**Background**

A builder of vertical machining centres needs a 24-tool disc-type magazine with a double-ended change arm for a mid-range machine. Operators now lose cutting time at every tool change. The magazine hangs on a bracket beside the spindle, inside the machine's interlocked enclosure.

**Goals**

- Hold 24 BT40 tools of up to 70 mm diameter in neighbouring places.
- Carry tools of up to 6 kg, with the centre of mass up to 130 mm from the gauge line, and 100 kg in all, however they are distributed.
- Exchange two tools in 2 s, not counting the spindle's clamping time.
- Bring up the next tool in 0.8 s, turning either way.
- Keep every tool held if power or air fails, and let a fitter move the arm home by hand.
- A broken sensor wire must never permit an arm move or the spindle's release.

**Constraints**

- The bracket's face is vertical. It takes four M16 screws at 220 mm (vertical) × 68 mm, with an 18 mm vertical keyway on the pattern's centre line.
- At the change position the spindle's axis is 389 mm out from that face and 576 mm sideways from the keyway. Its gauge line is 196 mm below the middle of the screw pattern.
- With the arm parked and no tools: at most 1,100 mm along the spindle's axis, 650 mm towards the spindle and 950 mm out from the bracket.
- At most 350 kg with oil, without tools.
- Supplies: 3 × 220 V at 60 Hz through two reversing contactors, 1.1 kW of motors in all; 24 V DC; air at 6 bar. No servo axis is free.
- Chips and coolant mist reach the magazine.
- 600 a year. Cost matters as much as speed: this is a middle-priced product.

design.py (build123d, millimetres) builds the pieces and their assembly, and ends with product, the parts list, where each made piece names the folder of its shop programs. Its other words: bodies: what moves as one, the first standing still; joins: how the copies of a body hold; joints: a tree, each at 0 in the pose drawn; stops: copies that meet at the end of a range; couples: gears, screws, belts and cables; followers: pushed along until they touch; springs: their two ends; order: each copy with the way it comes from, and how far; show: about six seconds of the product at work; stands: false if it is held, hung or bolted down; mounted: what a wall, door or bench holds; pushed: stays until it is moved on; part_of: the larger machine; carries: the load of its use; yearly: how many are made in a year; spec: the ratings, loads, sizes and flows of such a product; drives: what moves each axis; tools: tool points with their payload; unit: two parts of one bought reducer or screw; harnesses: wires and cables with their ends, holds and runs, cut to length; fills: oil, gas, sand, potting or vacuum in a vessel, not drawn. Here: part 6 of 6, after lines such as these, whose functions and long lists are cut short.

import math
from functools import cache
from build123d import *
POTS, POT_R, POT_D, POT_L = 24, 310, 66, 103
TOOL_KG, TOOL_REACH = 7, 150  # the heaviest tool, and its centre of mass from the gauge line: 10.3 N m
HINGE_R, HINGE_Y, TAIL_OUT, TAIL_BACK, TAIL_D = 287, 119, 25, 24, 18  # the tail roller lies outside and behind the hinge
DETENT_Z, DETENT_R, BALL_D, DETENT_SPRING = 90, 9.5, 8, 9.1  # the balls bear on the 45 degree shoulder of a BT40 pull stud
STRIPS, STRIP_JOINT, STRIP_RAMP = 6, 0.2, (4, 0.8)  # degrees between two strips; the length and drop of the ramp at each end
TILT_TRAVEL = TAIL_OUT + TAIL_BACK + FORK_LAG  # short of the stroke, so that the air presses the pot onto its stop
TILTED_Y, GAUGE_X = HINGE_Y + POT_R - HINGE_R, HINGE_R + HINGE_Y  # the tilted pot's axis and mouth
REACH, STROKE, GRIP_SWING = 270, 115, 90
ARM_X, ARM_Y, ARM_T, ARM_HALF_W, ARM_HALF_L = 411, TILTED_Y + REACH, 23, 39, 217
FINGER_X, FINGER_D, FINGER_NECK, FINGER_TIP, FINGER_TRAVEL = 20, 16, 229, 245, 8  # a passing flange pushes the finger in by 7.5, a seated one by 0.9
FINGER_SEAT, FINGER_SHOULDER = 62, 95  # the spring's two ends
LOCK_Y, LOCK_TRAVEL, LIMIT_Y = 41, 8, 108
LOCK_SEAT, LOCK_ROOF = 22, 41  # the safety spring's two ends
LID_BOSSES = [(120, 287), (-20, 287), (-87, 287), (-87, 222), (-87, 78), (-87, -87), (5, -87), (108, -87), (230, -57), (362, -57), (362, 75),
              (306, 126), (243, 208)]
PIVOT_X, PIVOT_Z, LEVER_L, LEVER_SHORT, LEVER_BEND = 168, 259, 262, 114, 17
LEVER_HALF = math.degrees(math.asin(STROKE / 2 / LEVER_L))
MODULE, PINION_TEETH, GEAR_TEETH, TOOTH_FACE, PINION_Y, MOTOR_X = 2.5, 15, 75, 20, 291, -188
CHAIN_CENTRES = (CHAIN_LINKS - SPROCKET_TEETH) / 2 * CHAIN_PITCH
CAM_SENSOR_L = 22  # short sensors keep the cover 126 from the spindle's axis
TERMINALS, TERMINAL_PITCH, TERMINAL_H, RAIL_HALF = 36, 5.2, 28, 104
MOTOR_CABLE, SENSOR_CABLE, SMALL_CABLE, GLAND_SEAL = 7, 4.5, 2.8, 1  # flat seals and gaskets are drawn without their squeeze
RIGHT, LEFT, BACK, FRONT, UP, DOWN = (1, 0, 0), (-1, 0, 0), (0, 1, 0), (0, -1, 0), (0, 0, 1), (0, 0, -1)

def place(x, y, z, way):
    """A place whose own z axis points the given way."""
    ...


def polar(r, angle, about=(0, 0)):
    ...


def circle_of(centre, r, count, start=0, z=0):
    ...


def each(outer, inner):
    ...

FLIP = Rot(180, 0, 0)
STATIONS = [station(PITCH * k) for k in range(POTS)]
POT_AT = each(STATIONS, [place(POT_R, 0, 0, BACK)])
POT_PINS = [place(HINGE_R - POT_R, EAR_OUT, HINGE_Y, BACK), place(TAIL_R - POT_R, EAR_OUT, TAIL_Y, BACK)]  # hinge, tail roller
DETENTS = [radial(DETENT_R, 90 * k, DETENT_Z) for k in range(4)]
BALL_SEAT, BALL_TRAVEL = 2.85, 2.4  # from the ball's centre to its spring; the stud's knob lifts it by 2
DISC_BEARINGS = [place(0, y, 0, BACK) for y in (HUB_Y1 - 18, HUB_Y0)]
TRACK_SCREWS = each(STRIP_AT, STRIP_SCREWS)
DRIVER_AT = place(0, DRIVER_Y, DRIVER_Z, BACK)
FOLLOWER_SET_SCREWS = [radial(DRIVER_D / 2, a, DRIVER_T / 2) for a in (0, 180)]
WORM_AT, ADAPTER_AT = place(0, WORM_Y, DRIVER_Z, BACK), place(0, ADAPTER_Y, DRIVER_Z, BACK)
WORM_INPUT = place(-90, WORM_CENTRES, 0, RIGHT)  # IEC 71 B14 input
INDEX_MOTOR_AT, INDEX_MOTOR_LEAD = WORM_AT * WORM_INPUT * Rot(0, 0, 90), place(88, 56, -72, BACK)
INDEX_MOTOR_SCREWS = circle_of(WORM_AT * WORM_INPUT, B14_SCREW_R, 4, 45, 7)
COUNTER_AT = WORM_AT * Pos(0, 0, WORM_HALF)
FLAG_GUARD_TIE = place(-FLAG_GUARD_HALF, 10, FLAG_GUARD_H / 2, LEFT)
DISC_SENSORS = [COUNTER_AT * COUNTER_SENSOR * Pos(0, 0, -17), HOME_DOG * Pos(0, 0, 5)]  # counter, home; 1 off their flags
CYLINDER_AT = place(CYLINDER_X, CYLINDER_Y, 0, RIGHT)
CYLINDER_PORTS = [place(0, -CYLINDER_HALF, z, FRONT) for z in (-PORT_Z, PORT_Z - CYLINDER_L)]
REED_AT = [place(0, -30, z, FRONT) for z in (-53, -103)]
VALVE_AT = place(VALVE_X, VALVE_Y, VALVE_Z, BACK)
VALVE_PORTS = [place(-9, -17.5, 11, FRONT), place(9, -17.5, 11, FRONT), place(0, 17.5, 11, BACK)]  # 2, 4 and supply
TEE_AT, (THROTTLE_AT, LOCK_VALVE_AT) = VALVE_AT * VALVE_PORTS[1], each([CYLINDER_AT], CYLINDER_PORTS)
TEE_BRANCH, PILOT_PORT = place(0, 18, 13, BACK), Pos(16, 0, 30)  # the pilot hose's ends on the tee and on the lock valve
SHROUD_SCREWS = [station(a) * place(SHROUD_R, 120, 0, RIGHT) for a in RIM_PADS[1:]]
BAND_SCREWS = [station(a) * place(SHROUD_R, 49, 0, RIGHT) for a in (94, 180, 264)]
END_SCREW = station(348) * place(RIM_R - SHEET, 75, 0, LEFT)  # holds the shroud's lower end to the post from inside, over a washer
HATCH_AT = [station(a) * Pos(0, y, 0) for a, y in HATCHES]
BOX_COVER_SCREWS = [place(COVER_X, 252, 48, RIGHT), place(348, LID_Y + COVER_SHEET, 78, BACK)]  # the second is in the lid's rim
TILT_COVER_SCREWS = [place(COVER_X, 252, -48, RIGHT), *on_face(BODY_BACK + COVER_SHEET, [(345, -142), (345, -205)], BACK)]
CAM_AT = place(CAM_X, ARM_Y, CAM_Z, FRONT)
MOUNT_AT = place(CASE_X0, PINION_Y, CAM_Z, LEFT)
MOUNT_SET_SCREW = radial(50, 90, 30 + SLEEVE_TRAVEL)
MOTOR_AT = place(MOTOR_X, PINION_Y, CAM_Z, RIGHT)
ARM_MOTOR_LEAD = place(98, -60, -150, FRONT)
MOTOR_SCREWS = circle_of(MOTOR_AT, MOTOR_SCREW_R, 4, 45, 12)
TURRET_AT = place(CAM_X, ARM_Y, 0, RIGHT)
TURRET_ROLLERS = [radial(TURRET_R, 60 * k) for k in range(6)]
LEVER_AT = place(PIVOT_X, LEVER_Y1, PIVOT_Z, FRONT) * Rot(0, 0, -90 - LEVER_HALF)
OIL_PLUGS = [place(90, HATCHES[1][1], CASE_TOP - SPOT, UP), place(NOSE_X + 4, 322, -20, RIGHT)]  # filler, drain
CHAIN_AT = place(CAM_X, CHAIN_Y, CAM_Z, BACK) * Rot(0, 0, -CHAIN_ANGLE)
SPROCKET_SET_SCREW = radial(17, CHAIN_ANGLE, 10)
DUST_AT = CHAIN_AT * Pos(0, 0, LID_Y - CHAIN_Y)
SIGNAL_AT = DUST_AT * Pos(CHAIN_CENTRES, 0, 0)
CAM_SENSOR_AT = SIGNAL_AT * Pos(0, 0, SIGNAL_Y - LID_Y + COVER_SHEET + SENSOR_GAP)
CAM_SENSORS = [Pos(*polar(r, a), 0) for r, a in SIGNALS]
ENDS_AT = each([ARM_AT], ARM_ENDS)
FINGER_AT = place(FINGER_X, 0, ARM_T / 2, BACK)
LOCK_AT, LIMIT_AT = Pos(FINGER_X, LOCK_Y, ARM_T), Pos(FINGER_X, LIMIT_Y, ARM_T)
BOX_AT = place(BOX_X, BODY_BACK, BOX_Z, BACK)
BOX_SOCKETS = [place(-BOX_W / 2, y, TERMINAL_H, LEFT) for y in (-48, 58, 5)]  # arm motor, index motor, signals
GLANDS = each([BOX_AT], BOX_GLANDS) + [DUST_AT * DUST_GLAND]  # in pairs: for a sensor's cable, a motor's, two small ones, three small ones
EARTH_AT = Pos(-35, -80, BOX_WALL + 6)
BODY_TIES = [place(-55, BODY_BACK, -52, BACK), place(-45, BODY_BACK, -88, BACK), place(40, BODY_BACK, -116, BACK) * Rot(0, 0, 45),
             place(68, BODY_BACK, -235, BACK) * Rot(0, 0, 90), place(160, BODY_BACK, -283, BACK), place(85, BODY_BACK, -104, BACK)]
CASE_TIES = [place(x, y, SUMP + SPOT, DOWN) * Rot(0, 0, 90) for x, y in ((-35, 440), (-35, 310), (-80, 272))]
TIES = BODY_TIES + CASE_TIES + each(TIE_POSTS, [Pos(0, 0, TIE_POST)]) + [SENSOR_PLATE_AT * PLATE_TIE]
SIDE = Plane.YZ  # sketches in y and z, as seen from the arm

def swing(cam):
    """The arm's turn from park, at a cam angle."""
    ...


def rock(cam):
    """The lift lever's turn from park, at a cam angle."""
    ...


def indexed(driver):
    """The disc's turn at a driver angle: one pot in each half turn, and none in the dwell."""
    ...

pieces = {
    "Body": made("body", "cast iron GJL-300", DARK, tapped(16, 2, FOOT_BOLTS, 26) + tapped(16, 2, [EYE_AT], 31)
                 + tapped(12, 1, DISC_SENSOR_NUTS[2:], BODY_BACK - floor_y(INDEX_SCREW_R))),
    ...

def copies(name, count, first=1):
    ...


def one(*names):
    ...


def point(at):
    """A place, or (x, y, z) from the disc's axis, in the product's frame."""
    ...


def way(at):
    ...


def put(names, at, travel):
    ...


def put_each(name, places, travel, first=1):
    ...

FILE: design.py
def slip_in(name, places, centre, travel):
    """Screws behind a flange: in from the side, then along their holes."""
    sides = [(at.position - centre.position).project_to_plane(SIDE).normalized() * 45 for at in places]
    return [{"put": [f"{name}-{k}"], "path": [[travel, 0, 0], list(side)]} for k, side in enumerate(sides, 1)]


def group(name, first, *steps):
    return {"group": name, "steps": [{"put": [first] if isinstance(first, str) else first}, *steps]}


def joint(name, kind, on, moves, at, axis, **more):
    return {"name": name, "type": kind, "on": on, "moves": moves, "at": point(at), "axis": way(axis), **more}


NUMBERS, SOCKETS = range(1, POTS + 1), copies("Power socket", 2) + one("Signal socket")
GLAND_COPIES = [copy for name in ("Sensor gland", "Gland", "Twin gland", "Triple gland") for copy in copies(name, 2)]
ENDS = list(enumerate(ENDS_AT, 1))
BALLS = [(k, f"pot {(k + 3) // 4}", at) for k, at in enumerate(each(POT_AT, DETENTS), 1)]

# Tail rollers turn on their shafts, and the cam followers' rings on their studs: each is listed with what carries it
bodies = {
    "frame": one("Body"),
    "disc": one("Disc", "Index ring", "Index ring pin", "Home dog", "Number plate") + copies("Disc bearing outer", 2) + copies("Index ring screw", 6)
    + copies("Number plate screw", 6) + [c for name in ("Badge", "Pot holder", "Holder pin", "Holder washer", "Holder screw") for c in copies(name, POTS)],
    **{f"pot {n}": [f"Pot-{n}", f"Detent ring-{n}", f"Tail roller-{n}"]
       + [c for name in ("Detent spring", "Detent plug") for c in copies(name, 4, 4 * n - 3)]
       + [c for name in ("Pot shaft", "Pot shaft clip") for c in copies(name, 2, 2 * n - 1)] for n in NUMBERS},
    **{f"ball {k}": [f"Detent ball-{k}"] for k, _, _ in BALLS},
    "driver": one("Driver", "Driver bearing inner", "Driver key", "Worm wheel", "Counter flag", "Counter flag pin", "Counter flag washer",
                  "Counter flag screw") + copies("Driver follower", 2) + copies("Follower set screw", 2),
    "worm": one("Worm", "Index motor shaft"),
    "tilt block": one("Tilt block", "Cylinder rod", "Rod nut"),
    "camshaft": one("Camshaft", "Cam key", "Face cam", "Globoidal cam", "Cam nut", "Gear shim", "Bevel gear", "Cam sprocket", "Sprocket set screw")
    + copies("Bevel gear screw", 6) + copies("Cam bearing cone", 2) + copies("Cam grease ring", 2),
    "pinion": one("Bevel pinion", "Pinion shaft", "Pinion key", "Pinion set screw", "Pinion spacer", "Pinion nut", "Arm motor shaft")
    + copies("Pinion bearing inner", 2),
    "signal wheel": one("Signal sprocket", "Signal bush", "Signal plate") + copies("Signal plate screw", 3),
    "turret": one("Turret", "Turret nut", "Turret grease ring") + copies("Turret roller", 6) + copies("Turret set screw", 6)
    + copies("Turret bearing cone", 2),
    "lever": one("Lift lever", "Lift roller", "Shift roller") + copies("Lever needle bearing", 2),
    "arm": one("Output shaft", "Stop washer", "Stop washer screw", "Shift collar", "Collar nut", "Arm", "Arm cap")
    + copies("Arm cap screw", 6) + copies("Gripper screw", 8)
    + copies("Limit plate screw", 4) + copies("Spring cover screw", 4)
    + [c for name in ("Gripper", "Gripper pin", "Gripper key", "Gripper key screw", "Finger bush", "Finger spring", "Limit plate", "Grease nipple",
                      "Finger O-ring", "Finger wiper", "Safety pin wiper", "Safety spring", "Spring cover", "Locking ring") for c in copies(name, 2)],
    **{f"finger {n}": [f"Finger-{n}"] for n in (1, 2)},
    **{f"safety pin {n}": [f"Safety pin-{n}"] for n in (1, 2)},
}

joints = [
    joint("driver", "hinge", "frame", "driver", DRIVER_AT, FRONT),
    joint("worm", "hinge", "frame", "worm", WORM_AT * WORM_INPUT, RIGHT),
    joint("index", "hinge", "frame", "disc", DISC_BEARINGS[0], BACK),
    joint("tilt", "slide", "frame", "tilt block", CYLINDER_AT, LEFT, range=[0, TILT_TRAVEL]),
    *[joint(f"pot {n}", "hinge", "disc", f"pot {n}", at * Pos(HINGE_R, HINGE_Y, 0), at, range=[0, 90]) for n, at in zip(NUMBERS, STATIONS)],
    *[joint(f"ball {k}", "slide", pot, f"ball {k}", at, at, range=[0, BALL_TRAVEL]) for k, pot, at in BALLS],
    joint("cam", "hinge", "frame", "camshaft", CAM_AT, FRONT),
    joint("pinion", "hinge", "frame", "pinion", MOUNT_AT, LEFT),
    joint("signal", "hinge", "frame", "signal wheel", CHAIN_AT * Pos(CHAIN_CENTRES, 0, 0), FRONT),
    joint("arm swing", "hinge", "frame", "turret", TURRET_AT, LEFT),  # half a turn further with each change
    joint("arm stroke", "slide", "turret", "arm", TURRET_AT, RIGHT, range=[0, STROKE]),
    joint("lever", "hinge", "frame", "lever", LEVER_AT, FRONT, range=[0, 2 * LEVER_HALF]),
    *[joint(f"finger {n}", "slide", "arm", f"finger {n}", at * FINGER_AT * Pos(0, 0, ARM_HALF_L), at * FINGER_AT * FLIP, range=[0, FINGER_TRAVEL])
      for n, at in ENDS],
    *[joint(f"safety pin {n}", "slide", "arm", f"safety pin {n}", at * LOCK_AT, LEFT, range=[0, LOCK_TRAVEL]) for n, at in ENDS],
]

PRESSED_PAIRS = {"Disc bearing outer": "Disc", "Cam bearing cone": "Camshaft", "Pinion bearing outer": "Pinion sleeve",
                 "Pinion bearing inner": "Pinion shaft", "Turret bearing cone": "Turret", "Turret bearing cup": "Turret sleeve",
                 "Lever needle bearing": "Lift lever", "Finger wiper": "Arm", "Safety pin wiper": "Arm",
                 "Gripper pin": "Arm", "Lid pin": "Case"}
PRESSED = {"Driver bearing outer": "Body", "Driver bearing inner": "Driver", "Counter flag pin": "Driver", "Cam bearing cup": "Blind cap",
           "Camshaft seal": "Open cap", "Front bush": "Front support", "Output wiper": "Front support", "Signal bush": "Signal sprocket",
           "Index ring pin": "Disc", "Case pin": "Body", "Case diamond pin": "Body"}
# Threadlocker, which is no join here, secures the detent plugs, the set screws, the lever's two rollers, the steady rollers' nuts,
# and the screws of the disc, the bevel gear, the stop washer and the arm
joins = [
    ["Hood wall-1", "Hood-1", "weld"],  # stitched from inside
    ["Rim trim-1", "Shroud-1", "clamp"], ["Seam trim-1", "Hood-1", "clamp"],
    *[[hatch, "Hood-1", "snap"] for hatch in copies("Hatch", 2)],
    *[[badge, "Number plate-1", "glue"] for badge in copies("Badge", POTS)],
    *[[f"Pot-{n}", f"Detent ring-{n}", "overmould"] for n in NUMBERS],
    *[[ring, f"{seat}-1", "press"] for name, seat in PRESSED_PAIRS.items() for ring in copies(name, 2)],
    *[[*one(name, seat), "press"] for name, seat in PRESSED.items()],
    ["Cam bearing cup-2", "Open cap-1", "press"],
    *[[bush, "Arm-1", "glue"] for bush in copies("Finger bush", 2)],
    *[[pin, "Disc-1", "press"] for pin in copies("Holder pin", POTS)],
    # The locking rings slide in loose, and grip only when the cap's screws (12.9) spread their tapers
    *[[ring, other, "press"] for ring in copies("Locking ring", 2) for other in one("Output shaft", "Arm")],
    *[[switch, "Cylinder-1", "clamp"] for switch in copies("Reed switch", 2)],
]


def pot_group(n, at):  # the pot is moulded round its ring
    pins, holes = each([at], POT_PINS), each([at], DETENTS)
    return group(f"pot {n}", f"Detent ring-{n}", put(f"Pot-{n}", FRONT, 80),
                 *[step for name in ("Detent ball", "Detent spring", "Detent plug") for step in put_each(name, holes, 30, 4 * n - 3)],
                 put(f"Tail roller-{n}", BACK, 25), put(f"Pot shaft-{2 * n}", pins[1], 50),
                 put(f"Pot shaft clip-{2 * n}", at * place(0, 0, 0, LEFT), 15),
                 put(f"Pot holder-{n}", at * place(0, 0, 0, LEFT), 40), put(f"Pot shaft-{2 * n - 1}", pins[0], 50),
                 put(f"Pot shaft clip-{2 * n - 1}", at * place(0, 0, 0, LEFT), 15))


def bearing(name, n, rings=("inner", "outer")):
    return [f"{name} bearing {ring}-{n}" for ring in rings]


def tie_mount(n):
    return [put(f"Tie mount-{n}", BACK, 10), put(f"Tie mount screw-{n}", BACK, 18)]


def arm_end(n, at):
    along = at * FINGER_AT
    return [group(f"finger bush {n}", f"Finger bush-{n}", put(f"Finger O-ring-{n}", along, 10)), put(f"@finger bush {n}", along, 40),
            put(f"Finger wiper-{n}", along, 10), put(f"Safety pin wiper-{n}", LEFT, 10),
            put(f"Finger spring-{n}", along, 160), put(f"Finger-{n}", along, 170),
            put(f"Limit plate-{n}", RIGHT, 20), put(copies("Limit plate screw", 2, 2 * n - 1), RIGHT, 25), put(f"Grease nipple-{n}", RIGHT, 15),
            put(f"Safety pin-{n}", RIGHT, 40), put(f"Safety spring-{n}", RIGHT, 20), put(f"Spring cover-{n}", RIGHT, 25),
            put(copies("Spring cover screw", 2, 2 * n - 1), RIGHT, 35),
            put(f"Gripper-{n}", LEFT, 30), put(copies("Gripper screw", 4, 4 * n - 3), LEFT, 25), put(f"Gripper pin-{n}", LEFT, 25),
            put(f"Gripper key-{n}", LEFT, 20), put(f"Gripper key screw-{n}", LEFT, 25)]


cam_box_order = [
    group("camshaft", "Camshaft-1", put("Cam key-1", RIGHT, 20),
          group("face cam", "Face cam-1", put("Gear shim-1", FRONT, 15), put("Bevel gear-1", FRONT, 20), put(copies("Bevel gear screw", 6), FRONT, 25)),
          put("@face cam", BACK, 230), put("Cam grease ring-1", FRONT, 25), put("Cam bearing cone-1", FRONT, 25)),
    group("blind cap", "Blind cap-1", put("Cam bearing cup-1", BACK, 25), put("Cap shim-1", BACK, 35), put("Cap O-ring-1", BACK, 30)),
    group("open cap", "Open cap-1", put("Cam bearing cup-2", FRONT, 25), put("Cap shim-2", FRONT, 35), put("Cap O-ring-2", FRONT, 30),
          put("Camshaft seal-1", BACK, 15)),
    group("lever", "Lift lever-1", put("Lever needle bearing-1", FRONT, 25), put("Lever needle bearing-2", BACK, 25),
          put("Lift roller-1", FRONT, 25), put("Shift roller-1", BACK, 25)),
    group("turret", "Turret-1", *put_each("Turret roller", each([TURRET_AT], TURRET_ROLLERS), 25), put(copies("Turret set screw", 6), RIGHT, 15),
          put("Turret grease ring-1", LEFT, 80), put("Turret bearing cone-1", LEFT, 80)),
    group("turret sleeve", "Turret sleeve-1", put("Turret bearing cup-1", RIGHT, 25), put("Turret bearing cup-2", LEFT, 85),
          put("Sleeve O-ring-1", RIGHT, 110)),
    group("front support", "Front support-1", put("Front bush-1", LEFT, 55), put("Output seal-1", RIGHT, 20), put("Output wiper-1", RIGHT, 10),
          put("Support O-ring-1", LEFT, 40)),
    group("pinion", "Pinion sleeve-1", put(bearing("Pinion", 1), RIGHT, 25), put("Pinion spacer-1", LEFT, 50), put(bearing("Pinion", 2), LEFT, 25),
          put("Pinion shaft-1", RIGHT, 80), put("Pinion nut-1", LEFT, 25),  # the far inner ring lies on the press's anvil
          put("Pinion key-1", BACK, 10), put("Bevel pinion-1", RIGHT, 40), put("Pinion set screw-1", BACK, 12)),
    group("motor mount", "Motor mount-1", put("Mount O-ring-1", RIGHT, 15)),
    group("signal wheel", "Signal sprocket-1", put("Signal bush-1", BACK, 25)),
    group("cam box", "Case-1", put("@blind cap", FRONT, 40), put(copies("Cap screw", 4), FRONT, 25), put("@camshaft", BACK, 230),
          put("Lever thrust bearing-1", BACK, 150), put("@lever", BACK, 200), put("Lever thrust bearing-2", BACK, 100),
          put("Lever pivot-1", BACK, 190),
          put("Globoidal cam-1", BACK, 150), put("Cam nut-1", BACK, 90),
          {"put": ["@turret"], "path": [[0, 0, -25], [6, 0, 0], [0, 170, 0]]},  # in through the sump, then up into mesh
          put("@turret sleeve", LEFT, 120), put("Turret bearing cone-2", LEFT, 90), put("Turret nut-1", LEFT, 70),
          {"put": ["Shift collar-1"], "path": [[0, 0, -8], [0, 120, 0]]}, put("Collar nut-1", BACK, 110), put("Output shaft-1", RIGHT, 500),
          put("Stop washer-1", LEFT, 35), put("Stop washer screw-1", LEFT, 45),
          group("spline cover", "Spline cover-1", put("Spline cover O-ring-1", RIGHT, 15), put("Grease nipple-3", LEFT, 15)),
          put("@spline cover", LEFT, 20), put(copies("Sleeve screw", 4), LEFT, 40),
          put("@front support", RIGHT, 130), put(copies("Support screw", 4), RIGHT, 35),
          put("Lid gasket-1", BACK, 70), put("Lid-1", BACK, 70), put(copies("Lid pin", 2), BACK, 35),
          put(copies("Lid screw", len(LID_BOSSES)), BACK, 35),
          put("Cam grease ring-2", BACK, 70), put("Cam bearing cone-2", BACK, 70), put("@open cap", BACK, 70), put(copies("Cap screw", 4, 5), BACK, 25),
          put("@motor mount", LEFT, 20), put(copies("Mount screw", 4), LEFT, 28), put("@pinion", LEFT, 165),
          *put_each("Sleeve set screw", [MOUNT_AT * MOUNT_SET_SCREW], 15),
          put(one("Arm motor", "Arm motor shaft"), LEFT, 50), *slip_in("Arm motor screw", MOTOR_SCREWS, MOTOR_AT, 27),
          *put_each("Oil plug", OIL_PLUGS, 15), put(copies("Nose plug", 2), DOWN, 15), put("Sight glass-1", UP, 15), put("Breather-1", LEFT, 15),
          put("Cam sprocket-1", BACK, 30), *put_each("Sprocket set screw", [CHAIN_AT * SPROCKET_SET_SCREW], 12),
          put("Signal stud-1", BACK, 20), put("@signal wheel", BACK, 30), put("Signal clip-1", SIGNAL_AT * place(0, 0, 0, LEFT), 20),
          {"put": ["Chain-1"], "in_place": "opened"}, put("Chain tensioner-1", BACK, 30), put("Tensioner washer-1", BACK, 10),
          put("Tensioner screw-1", BACK, 40), put("Signal plate-1", BACK, 15), put(copies("Signal plate screw", 3), BACK, 15),
          put(copies("Sensor post", 2), BACK, 15),
          group("cam sensors", "Sensor plate-1", put(copies("Cam sensor", 3), BACK, 20), put(copies("Cam sensor nut", 6)[::2], FRONT, 15),
                put(copies("Cam sensor nut", 6)[1::2], BACK, 25), *tie_mount(12)),
          put("@cam sensors", BACK, 25), put(copies("Sensor plate screw", 2), BACK, 15)),
]

magazine_order = [
    put(copies("Locating key", 2), DOWN, 15), put(copies("Key screw", 2), DOWN, 25),
    put(copies("Wear strip", STRIPS), FRONT, 120), put(copies("Wear strip screw", len(TRACK_SCREWS)), FRONT, 25),
    put(copies("Steady roller", 6), FRONT, 30), put(copies("Steady roller nut", 6), BACK, 30),
    put("Disc shaft-1", FRONT, 50), put(copies("Shaft screw", 6), FRONT, 35), put("Grease nipple-4", BACK, 15),
    put(bearing("Driver", 1), FRONT, 25),
    group("driver", "Driver-1", put(copies("Driver follower", 2), FRONT, 20),
          *put_each("Follower set screw", each([DRIVER_AT], FOLLOWER_SET_SCREWS), 12), put("Counter flag pin-1", BACK, 10)),
    put("@driver", FRONT, 170), put("Driver key-1", RIGHT, 12),  # a tube backs the bearing's inner ring while the driver is pressed in
    group("index gearmotor", one("Worm box", "Worm wheel", "Worm"), put(one("Index motor", "Index motor shaft"), LEFT, 35),
          *slip_in("Index motor screw", INDEX_MOTOR_SCREWS, WORM_AT * WORM_INPUT, 17),
          put("Adapter plate-1", FRONT, 15), put(copies("Worm box screw", 4), FRONT, 25)),
    put("@index gearmotor", BACK, 120), put(copies("Adapter screw", 3), BACK, 30),
    put("Counter flag-1", BACK, 15), put("Counter flag washer-1", BACK, 10), put("Counter flag screw-1", BACK, 40),
    group("counter", "Counter bracket-1", put("Disc sensor-1", DOWN, 30), put("Disc sensor nut-1", UP, 20), put("Disc sensor nut-2", DOWN, 40)),
    put("@counter", DOWN, 40), put(copies("Counter bracket screw", 2), BACK, 20),
    put(copies("Flag guard spacer", 2), BACK, 35), put("Flag guard-1", BACK, 40), put(copies("Flag guard screw", 2), BACK, 50),
    put("Disc sensor-2", BACK, 35), put("Disc sensor nut-3", BACK, 25),
    put(copies("Tie mount", len(BODY_TIES)), BACK, 10), put(copies("Tie mount screw", len(BODY_TIES)), BACK, 18),
    group("cylinder", "Cylinder plate-1", put(one("Cylinder", "Cylinder rod"), LEFT, 130),
          {"put": copies("Cylinder screw", 4), "path": [[26, 0, 0], [0, 4, 0], [160, 0, 0]]},
          put("Rod nut-1", RIGHT, 35), put("Speed control-1", DOWN, 15), put("Lock valve-1", DOWN, 15), put(copies("Reed switch", 2), DOWN, 15)),
    put("@cylinder", BACK, 100), put(copies("Cylinder plate screw", 4), BACK, 70),
    put(copies("Guide strip", 2), BACK, 90), put(copies("Guide washer", 4), BACK, 25), put(copies("Guide screw", 4), BACK, 30),
    put("Tilt block-1", RIGHT, 180),  # the rod is turned into it until pot 1 hangs as its neighbours do, and locked by its nut
    group("valve", "Valve-1", put("Push-in tee-1", UP, 12), *put_each("Push-in fitting", each([VALVE_AT], VALVE_PORTS[::2]), 12),
          put(copies("Silencer", 2), DOWN, 12)),
    put("@valve", BACK, 30), put(copies("Valve screw", 2), BACK, 35),
    *[pot_group(n, at) for n, at in zip(NUMBERS, POT_AT)],
    group("disc", "Disc-1", put(bearing("Disc", 1), BACK, 40), put("Disc spacer-1", FRONT, 60), put(bearing("Disc", 2), FRONT, 40),
          put("Index ring pin-1", BACK, 20), put(copies("Holder pin", POTS), BACK, 15),
          put("Index ring-1", BACK, 20), put(copies("Index ring screw", 6), BACK, 40), put("Home dog-1", BACK, 15),
          *[step for n in NUMBERS for step in (put(f"@pot {n}", BACK, 170), put(f"Holder washer-{n}", FRONT, 45),
                                               put(f"Holder screw-{n}", FRONT, 70))]),
    put("@disc", FRONT, 130), put("Disc washer-1", FRONT, 20), put("Disc nut-1", FRONT, 20),
]

terminal_order = [
    group("terminal box", "Terminal box-1", put(copies("Gland seal", 7), RIGHT, 8), put(GLAND_COPIES[:-1], RIGHT, 12),
          *put_each("Gland nut", each(GLANDS[:-1], [FLIP]), 8),
          put(SOCKETS, LEFT, 15), put(copies("Socket nut", len(SOCKETS)), RIGHT, 10), put("Terminal strip-1", BACK, 70),
          put(copies("Rail screw", 2), BACK, 70),
          put("Earth screw-1", BACK, 60)),
    put("@terminal box", BACK, 30), put(copies("Terminal box screw", 4), BACK, 80),
    put(copies("Tie post", 2), BACK, 10), *tie_mount(10), *tie_mount(11),
]

cover_order = [
    group("dust cover", "Dust cover-1", put("Gland seal-8", GLANDS[-1], 8), put(GLAND_COPIES[-1], GLANDS[-1], 12),
          *put_each("Gland nut", [GLANDS[-1] * FLIP], 8, len(GLANDS))),
    put("@dust cover", BACK, 80), put(copies("Dust cover screw", 4), BACK, 15),
    put("Terminal gasket-1", BACK, 15), put("Terminal lid-1", BACK, 15), put(copies("Terminal lid screw", 4), BACK, 15),
    put("Number plate-1", FRONT, 45), put(copies("Number plate screw", 6), FRONT, 15), put(copies("Badge", POTS), FRONT, 10),
    group("shroud", "Shroud-1", put("Shroud band-1", FRONT, 90), *put_each("Band screw", BAND_SCREWS, 15),
          *put_each("Band nut", each(BAND_SCREWS, [FLIP]), 12),
          put("Rim trim-1", FRONT, 15)),
    put("@shroud", FRONT, 190), *put_each("Shroud screw", SHROUD_SCREWS, 15), put("Shroud end washer-1", FRONT, 45),
    {"put": ["Shroud end screw-1"], "path": [[12.2 * v for v in way(END_SCREW)], [0, 0, 12], [0, -90, 0]]},  # between two pots
    put("Gap guard-1", RIGHT, 40), put(copies("Guard screw", 2), UP, 15),
    put("Tilt cover-1", RIGHT, 40), *put_each("Tilt cover screw", TILT_COVER_SCREWS, 12),
    put(copies("Hood rod", 4), BACK, 15),
    group("hood", "Hood-1", put("Hood wall-1", BACK, 15), put("Seam trim-1", FRONT, 15),
          *put_each("Hatch", each(HATCH_AT, [place(0, 0, 0, RIGHT)]), 15)),
    put("@hood", UP, 300), put(copies("Hood screw", 4), BACK, 15),
    put("Cam box cover-1", RIGHT, 40), *put_each("Box cover screw", BOX_COVER_SCREWS, 12), put("Eye bolt-1", UP, 35),
    group("stop", "Stop bolt-1", put("Stop nut-1", BACK, 45), put("Stop seat-1", BACK, 65)), put("@stop", RIGHT, 50),
    put(copies("Seat sleeve", 2), RIGHT, 15), put(copies("Seat screw", 2), RIGHT, 30),
]

order = [
    *cam_box_order, {"put": ["Body-1"]}, *magazine_order, *terminal_order,
    put(one("Case pin", "Case diamond pin"), BACK, 15), put("@cam box", BACK, 100), put(copies("Case screw", 4), BACK, 65),
    *put_each("Tie mount", CASE_TIES, 10, len(BODY_TIES) + 1), *put_each("Tie mount screw", CASE_TIES, 18, len(BODY_TIES) + 1),
    *cover_order,
    group("arm", "Arm-1", *[step for n, at in ENDS for step in arm_end(n, at)]),
    put("@arm", RIGHT, 55), put("Locking ring-1", RIGHT, 40), put("Locking ring-2", RIGHT, 35), put("Arm cap-1", RIGHT, 30),
    put(copies("Arm cap screw", 6), RIGHT, 40),
]


def drive(name, by, rated, speed, turns_with=None):
    braked = "motor" in by[0]
    return {"joint": name, "by": by, "rated": rated, "peak": round(rated * (2.1 if braked else 7 / 6)), "speed": speed, "brake": braked,
            **({"with": turns_with} if turns_with else {})}


# Two motors and one cylinder. Index, arm swing, lever and arm stroke follow the driver and the cams at no fixed ratio:
# each is listed as a drive of that motor, rated where its leverage is least
BY_INDEX_MOTOR = one("Index motor", "Index motor shaft")
BY_ARM_MOTOR = one("Arm motor", "Arm motor shaft")
BY_CYLINDER = one("Cylinder", "Cylinder rod")
drives = [
    drive("driver", BY_INDEX_MOTOR, 58, 258),  # through the worm box, which passes on 65%
    drive("index", BY_INDEX_MOTOR, 380, 39, "driver"),  # 120 kg of tools, bunched, take 230 N m on the greased track (friction 0.1), and 320 on a dry one (0.2)
    drive("tilt", BY_CYLINDER, 990, 100),  # rod side at 6 bar
    drive("cam", BY_ARM_MOTOR, 138, 206),  # through the bevel gears: a turn at full speed takes 1.7 s, and with two of the heaviest tools 130 N m at most
    drive("arm swing", BY_ARM_MOTOR, 42, 594, "cam"),  # in mid swing; where the arm takes its 73 N m to speed up, the cam gives 170
    drive("lever", BY_ARM_MOTOR, 167, 154, "cam"),
    drive("arm stroke", BY_ARM_MOTOR, 638, 699, "cam"),
]

# One tool change: the pot tilts, the camshaft turns once, the pot returns, and the disc moves on by two pots.
show = [
    {"move": {"tilt": TILT_TRAVEL - 0.2}, "seconds": 0.7},
    *[{"move": {"cam": cam, "arm swing": swing(cam), "lever": rock(cam), "arm stroke": STROKE / 2 + polar(LEVER_L, rock(cam) - LEVER_HALF)[1]},
       "seconds": 0.025, "steady": True}
      for cam in (2.5 * k for k in range(1, 145))],
    {"move": {"tilt": 0}, "seconds": 0.7},
    *[{"move": {"driver": driver, "index": indexed(driver)}, "seconds": 0.012, "steady": True} for driver in range(3, 361, 3)],
]

# Supplies, both from the machining centre's cabinet, where contactors, overloads, stop button and door interlock are:
#   two power sockets, coded unlike, 3 x 220 V 60 Hz: arm motor with brake 2.7 A, index motor with brake 2 A (each 6 x 0.75)
#   By two cores a contact of each motor's contactor breaks its brake's DC side: the camshaft stops within 9 degrees, and the driver in its dwell
#   Each earth wire has a pin and a clamp of its own; terminal 1 earths the box
#   signal socket, 24 V DC 0.4 A: counter and home sensors (3 x 0.25), three cam sensors (3 x 0.14) and two reed switches (2 x 0.14) to PLC inputs,
#   two valve coils of 0.13 A (2 x 0.14) from PLC outputs
#   air, 6 bar by a tube of 6 at the valve, then two hoses to the cylinder, and a pilot hose from the tilting line to the lock valve
def terminals(first, count, side=1):
    """A row of ferrules on the strip: the magazine's cables on its +x side, the sockets' wires on the other."""
    middle = (first + (count - 1) / 2 - (TERMINALS + 1) / 2) * TERMINAL_PITCH
    return {"on": "Terminal strip-1", "by": "ferrule", "at": point(BOX_AT * Pos(18 * side, middle, TERMINAL_H)), "out": [side, 0, 0], "row": DOWN,
            "pitch": TERMINAL_PITCH, "fitted_in_place": True}


def lead(copy, at, by="lead"):
    return {"on": copy, "by": by, "at": point(at), "out": way(at)}


def contacts(n, count):
    """Solder cups in a circle on the back of a socket."""
    at = BOX_AT * BOX_SOCKETS[n - 1] * Pos(0, 0, -10) * FLIP
    return {**lead(SOCKETS[n - 1], at, "solder"), "pins": {str(k): point(p) for k, p in enumerate(circle_of(at, 6, count), 1)}}


def gland(copy):
    at = GLANDS[GLAND_COPIES.index(copy)]
    return {"by": copy, "at": point(at * Pos(0, 0, 17)), "along": way(at)}


def tie(n, height=12.5):
    return {"tie": f"Tie mount-{n}", "at": point(TIES[n - 1] * Pos(0, 0, height)), "along": way(TIES[n - 1] * place(0, 0, 0, RIGHT))}


def cable(size, d, start, end, cores, amps, nth=1):
    """Its cores go to the nth group of the end's terminals."""
    return {"kind": f"{len(cores)}x{size} cable", "d": d, "from": start, "to": end,
            "cores": [[net, str(k), str(k + (nth - 1) * len(cores)), colour, 0 if net == "PE" else amps] for k, (net, colour) in enumerate(cores, 1)]}


def hose(name, kind, d, start, end, run, **holds):
    return {"name": name, "after": "Terminal box screw-1", "holds": holds, "ends": {"v": lead(*start, "fitting"), "c": lead(*end, "fitting")},
            "runs": [["v", *run, "c"]], "cables": [{"kind": kind, "d": d, "from": "v", "to": "c"}]}


def motor_cores(n):
    return [(f"U{n}", "brown"), (f"V{n}", "black"), (f"W{n}", "grey"), ("PE", "green-yellow"), (f"BRAKE{2 * n - 1}", "red"), (f"BRAKE{2 * n}", "white")]


def power_wires(name, n, length, amps):
    """From a motor's socket, whose pin 3 is the earth, to its terminals."""
    return {"name": name, "after": "Terminal box screw-1", "ends": {"x": contacts(n, 6), "t": terminals(MOTOR_TERMINALS[n - 1], 6, -1)},
            "runs": [["x", length, "t"]],
            "wires": [[net, f"x.{pin}", f"t.{k}", f"0.75 mm2 {colour}", 0 if net == "PE" else amps]
                      for k, ((net, colour), pin) in enumerate(zip(motor_cores(n), (1, 2, 6, 3, 4, 5)), 1)]}


def three_wire(signal):
    return [("+24V", "brown"), ("0V", "blue"), (signal, "black")]


def via(*points):
    return [point(p) for p in points]


CAM_SIGNALS, POT_SIGNALS, COILS = ["ARM_HOME", "UNCLAMP", "ARM_BRAKE"], ["POT_LEVEL", "POT_TILTED"], ["TILT", "RETURN"]
MOTOR_TERMINALS = (2, 31)
SOCKET_PINS = {"+24V": 8, "0V": 9, "DISC_HOME": 10, "ARM_HOME": 13, "UNCLAMP": 16, "ARM_BRAKE": 19, "POT_LEVEL": 21, "POT_TILTED": 23, "TILT": 25,
               "RETURN": 27, "COUNT": 30}
harnesses = [
    {"name": "Arm motor", "after": "Case screw-1", "ends": {"m": lead("Arm motor-1", MOTOR_AT * ARM_MOTOR_LEAD), "t": terminals(MOTOR_TERMINALS[0], 6)},
     "holds": {"g": gland("Gland-1")},
     "runs": [["m", 385, *via((-310, 385, 40), (-190, 320, 35), (-120, 245, 41)), "g", 72, "t"]],
     "cables": [cable(0.75, MOTOR_CABLE, "m", "t", motor_cores(1), 2.7)]},
    {"name": "Home sensor", "after": "Tie mount screw-10",
     "ends": {"s": lead("Disc sensor-2", DISC_SENSORS[1] * Pos(0, 0, 50)), "t": terminals(8, 3)},
     "holds": {"g": gland("Sensor gland-1"), "a": tie(10, 11.5)}, "runs": [["s", 61, "a", 92, "g", 72, "t"]],
     "cables": [cable(0.25, SENSOR_CABLE, "s", "t", three_wire("DISC_HOME"), 0.02)]},
    {"name": "Cam sensors", "after": "Tie mount screw-8",
     "ends": {"t": terminals(11, 9),
              **{f"s{k}": lead(f"Cam sensor-{k}", CAM_SENSOR_AT * at * Pos(0, 0, CAM_SENSOR_L)) for k, at in enumerate(CAM_SENSORS, 1)}},
     "holds": {"g": gland("Triple gland-1"), "a": tie(8), "b": tie(7), "d": {**gland("Triple gland-2"), "after": "Dust cover screw-1"},
               "y": tie(12)},
     "runs": [["t", 75, "g", 265, *via((-75, 218, -30), (-45, 228, -95)), "a", 135, "b", 260, *via((20, 520, -60)), "d"],
              ["d", 148, *via(DUST_AT * Pos(98, 17, 50)), "y"], *[["y", length, f"s{k}"] for k, length in enumerate((110, 110, 62), 1)]],
     "cables": [cable(0.14, SMALL_CABLE, f"s{k}", "t", three_wire(net), 0.02, k) for k, net in enumerate(CAM_SIGNALS, 1)]},
    {"name": "Reed switches", "after": "Terminal box screw-1",
     "ends": {"t": terminals(20, 4), **{f"s{k}": lead(f"Reed switch-{k}", CYLINDER_AT * at * Pos(0, 0, 8)) for k, at in enumerate(REED_AT, 1)}},
     "holds": {"g": gland("Twin gland-1"), "a": tie(1)},
     "runs": [["t", 75, "g", 115, "a"], *[["a", length, *via((-20, 190, -58)), f"s{k}"] for k, length in ((1, 128), (2, 78))]],
     "cables": [cable(0.14, SMALL_CABLE, f"s{k}", "t", [("+24V", "brown"), (net, "blue")], 0.01, k) for k, net in enumerate(POT_SIGNALS, 1)]},
    {"name": "Valve coils", "after": "Terminal box screw-1",
     "ends": {"t": terminals(24, 4), **{f"c{k}": lead("Valve-1", VALVE_AT * place(x, 42, 11, BACK)) for k, x in ((1, -63), (2, 63))}},
     "holds": {"g": gland("Twin gland-2"), "a": tie(2), "b": tie(3), "c": tie(4), "d": tie(5, 10.5)},
     "runs": [["t", 75, "g", 130, "a", 98, "b", 133, *via((62, 184, -165)), "c"],
              ["c", 100, *via((90, 186, -270)), "c1"], ["c", 130, *via((85, 186, -277)), "d", 120, *via((222, 186, -278)), "c2"]],
     "cables": [cable(0.14, SMALL_CABLE, f"c{k}", "t", [("0V", "blue"), (net, "brown")], 0.13, k) for k, net in enumerate(COILS, 1)]},
    {"name": "Counter sensor", "after": "Tie mount screw-11",
     "ends": {"s": lead("Disc sensor-1", DISC_SENSORS[0] * Pos(0, 0, 50)), "t": terminals(28, 3)},
     "holds": {"g": gland("Sensor gland-2"), "b": tie(11, 11.5),
               "a": {"tie": "Flag guard-1", "at": point(COUNTER_AT * FLAG_GUARD_TIE * Pos(0, 0, SENSOR_CABLE / 2 + 0.2)), "along": UP}},
     "runs": [["s", 150, *via((-26, 304, -294), (-50, 304, -265)), "a", 200, *via((-56, 288, -124), (-62, 240, -112)), "b", 59, "g", 72, "t"]],
     "cables": [cable(0.25, SENSOR_CABLE, "s", "t", three_wire("COUNT"), 0.02)]},
    {"name": "Index motor", "after": "Tie mount screw-9",
     "ends": {"m": lead("Index motor-1", INDEX_MOTOR_AT * INDEX_MOTOR_LEAD), "t": terminals(MOTOR_TERMINALS[1], 6)},
     "holds": {"g": gland("Gland-2"), "a": tie(9)}, "runs": [["m", 150, "a", 130, "g", 71, "t"]],
     "cables": [cable(0.75, MOTOR_CABLE, "m", "t", motor_cores(2), 2)]},
    power_wires("Power wires", 1, 52, 2.7),
    power_wires("Index power wires", 2, 50, 2),
    {"name": "Box earth", "after": "Terminal box screw-1",
     "ends": {"t": terminals(1, 1, -1), "pe": {"on": "Terminal box-1", "by": "ring M4", "at": point(BOX_AT * EARTH_AT), "out": LEFT, "row": BACK}},
     "runs": [["t", 60, point(BOX_AT * Pos(-55, -86, 24)), "pe"]], "wires": [["PE", "t.1", "pe.1", "0.75 mm2 green-yellow"]]},
    {"name": "Signal wires", "after": "Terminal box screw-1",
     "ends": {"x": contacts(3, len(SOCKET_PINS)), **{f"t{n}": terminals(n, 1, -1) for n in SOCKET_PINS.values()}},
     "runs": [["x", length, f"t{n}"] for n, length in zip(SOCKET_PINS.values(), (82, 77, 72, 59, 49, 43, 44, 49, 57, 65, 78))],
     "wires": [[net, f"x.{k}", f"t{n}.1", "0.25 mm2 blue", 0.4 if k < 3 else 0.13] for k, (net, n) in enumerate(SOCKET_PINS.items(), 1)]},
    hose("Air hose 1", "PU hose 6x4", 6, ("Push-in tee-1", TEE_AT * Pos(0, 0, 19)), ("Speed control-1", THROTTLE_AT * Pos(0, 0, 30)),
         [155, *via((130, 198, -108))]),
    hose("Air hose 2", "PU hose 6x4", 6, ("Push-in fitting-1", VALVE_AT * VALVE_PORTS[0] * Pos(0, 0, 19)),
         ("Lock valve-1", LOCK_VALVE_AT * Pos(0, 0, 30)), [110, *via((145, 186, -118)), "a", 155, *via((-4, 203, -100))], a=tie(6)),
    hose("Pilot hose", "PU hose 4x2.5", 4, ("Push-in tee-1", TEE_AT * TEE_BRANCH), ("Lock valve-1", LOCK_VALVE_AT * PILOT_PORT),
         [280, *via((150, 236, -145), (70, 230, -112), (-4, 226, -102))]),
]

product = {
    "name": "24-pot BT40 disc tool magazine with cam-driven double arm",
    "yearly": 600,
    "part_of": "vertical machining centre",
    "stands": False,
    "mounted": ["Body-1"],
    "pieces": pieces,
    "bodies": bodies,
    "joins": joins,
    "joints": joints,
    "stops": [{"joint": "pot 1", "at": 0, "between": ["Pot-1", "Disc-1"]}, {"joint": "pot 1", "at": 90, "between": ["Pot-1", "Stop bolt-1"]}],
    "couples": [
        {"follows": "worm", "drive": "driver", "ratio": 40, "between": ["Worm-1", "Worm wheel-1"], "unit": True},
        {"follows": "pinion", "drive": "cam", "ratio": GEAR_TEETH / PINION_TEETH, "between": ["Bevel pinion-1", "Bevel gear-1"]},
        {"follows": "signal", "drive": "cam", "between": ["Signal sprocket-1", "Cam sprocket-1"], "belt": "Chain-1"},
    ],
    "followers": [  # the groove drives a pot both ways, and only the pot at the gap can tilt
        *[{"joint": f"pot {n}", "between": [f"Tail roller-{n}", "Tilt block-1"], "pushed": True} for n in NUMBERS],
        *[{"joint": f"safety pin {n}", "between": [f"Safety pin-{n}", "Front support-1"], "toward": 1} for n in (1, 2)],
    ],
    "springs": [
        *[{"copy": f"Detent spring-{k}", "from": [pot, point(at * Pos(0, 0, BALL_SEAT + DETENT_SPRING))],
           "to": [f"ball {k}", point(at * Pos(0, 0, BALL_SEAT))]}
          for k, pot, at in BALLS],
        *[{"copy": f"Finger spring-{n}", "from": ["arm", point(at * FINGER_AT * Pos(0, 0, FINGER_SEAT))],
           "to": [f"finger {n}", point(at * FINGER_AT * Pos(0, 0, FINGER_SHOULDER))]} for n, at in ENDS],
        *[{"copy": f"Safety spring-{n}", "from": ["arm", point(at * Pos(FINGER_X, LOCK_Y, LOCK_ROOF))],
           "to": [f"safety pin {n}", point(at * Pos(FINGER_X, LOCK_Y, LOCK_SEAT))]} for n, at in ENDS],
    ],
    "drives": drives,
    "tools": [{"on": "Pot-1", "at": point((POT_R, -TOOL_REACH, 0)), "payload_kg": TOOL_KG},
              *[{"on": f"Gripper-{n}", "at": point(at * Pos(0, REACH, GAUGE_X + TOOL_REACH - ARM_X)), "payload_kg": TOOL_KG} for n, at in ENDS]],
    "carries": [{"on": copies("Pot", POTS), "newtons": 1180}],  # 120 kg of tools
    "fills": [{"in": "Case-1", "of": "mineral oil", "litres": 13}],  # to the middle of the sight glass
    "spec": {
        "size": [987, 564, 843],
        "grams": 290000,
        "volts": 220,
        "watts": 950,
        "mates": [["Pot-1", "BT40 spindle", point((POT_R, 0, 0)), FRONT], ["Cylinder plate-1", "ISO mounting 50"],
                  ["Adapter plate-1", "worm box 050 drive"], ["Counter bracket-1", "sensor bracket M12"], ["Globoidal cam-1", "keyed hub 45"],
                  ["Disc-1", "housing seat 6208"], ["Body-1", "M16"]],
        "work": [{"drive": "tilt", "by": "fluid", "out": "pot 1", "travel": 90, "newtons": 18800, "rated": 990}],  # heaviest tool, level pot
        "flows": [{"of": "air", "bar": 6, "in": point(CYLINDER_AT * port * Pos(0, 0, 10)), "out": point(CYLINDER_AT * Pos(0, -16.5, z)), "bore": 3.5}
                  for port, z in zip(CYLINDER_PORTS, (-31, -115))],
        "loads": [{"on": "Pot-1", "newtons": 69, "way": DOWN, "at": point((POT_R, -TOOL_REACH, 0))}, {"in": "Cylinder-1", "bar": 7}],
    },
    "harnesses": harnesses,
    "order": order,
    "show": show,
}
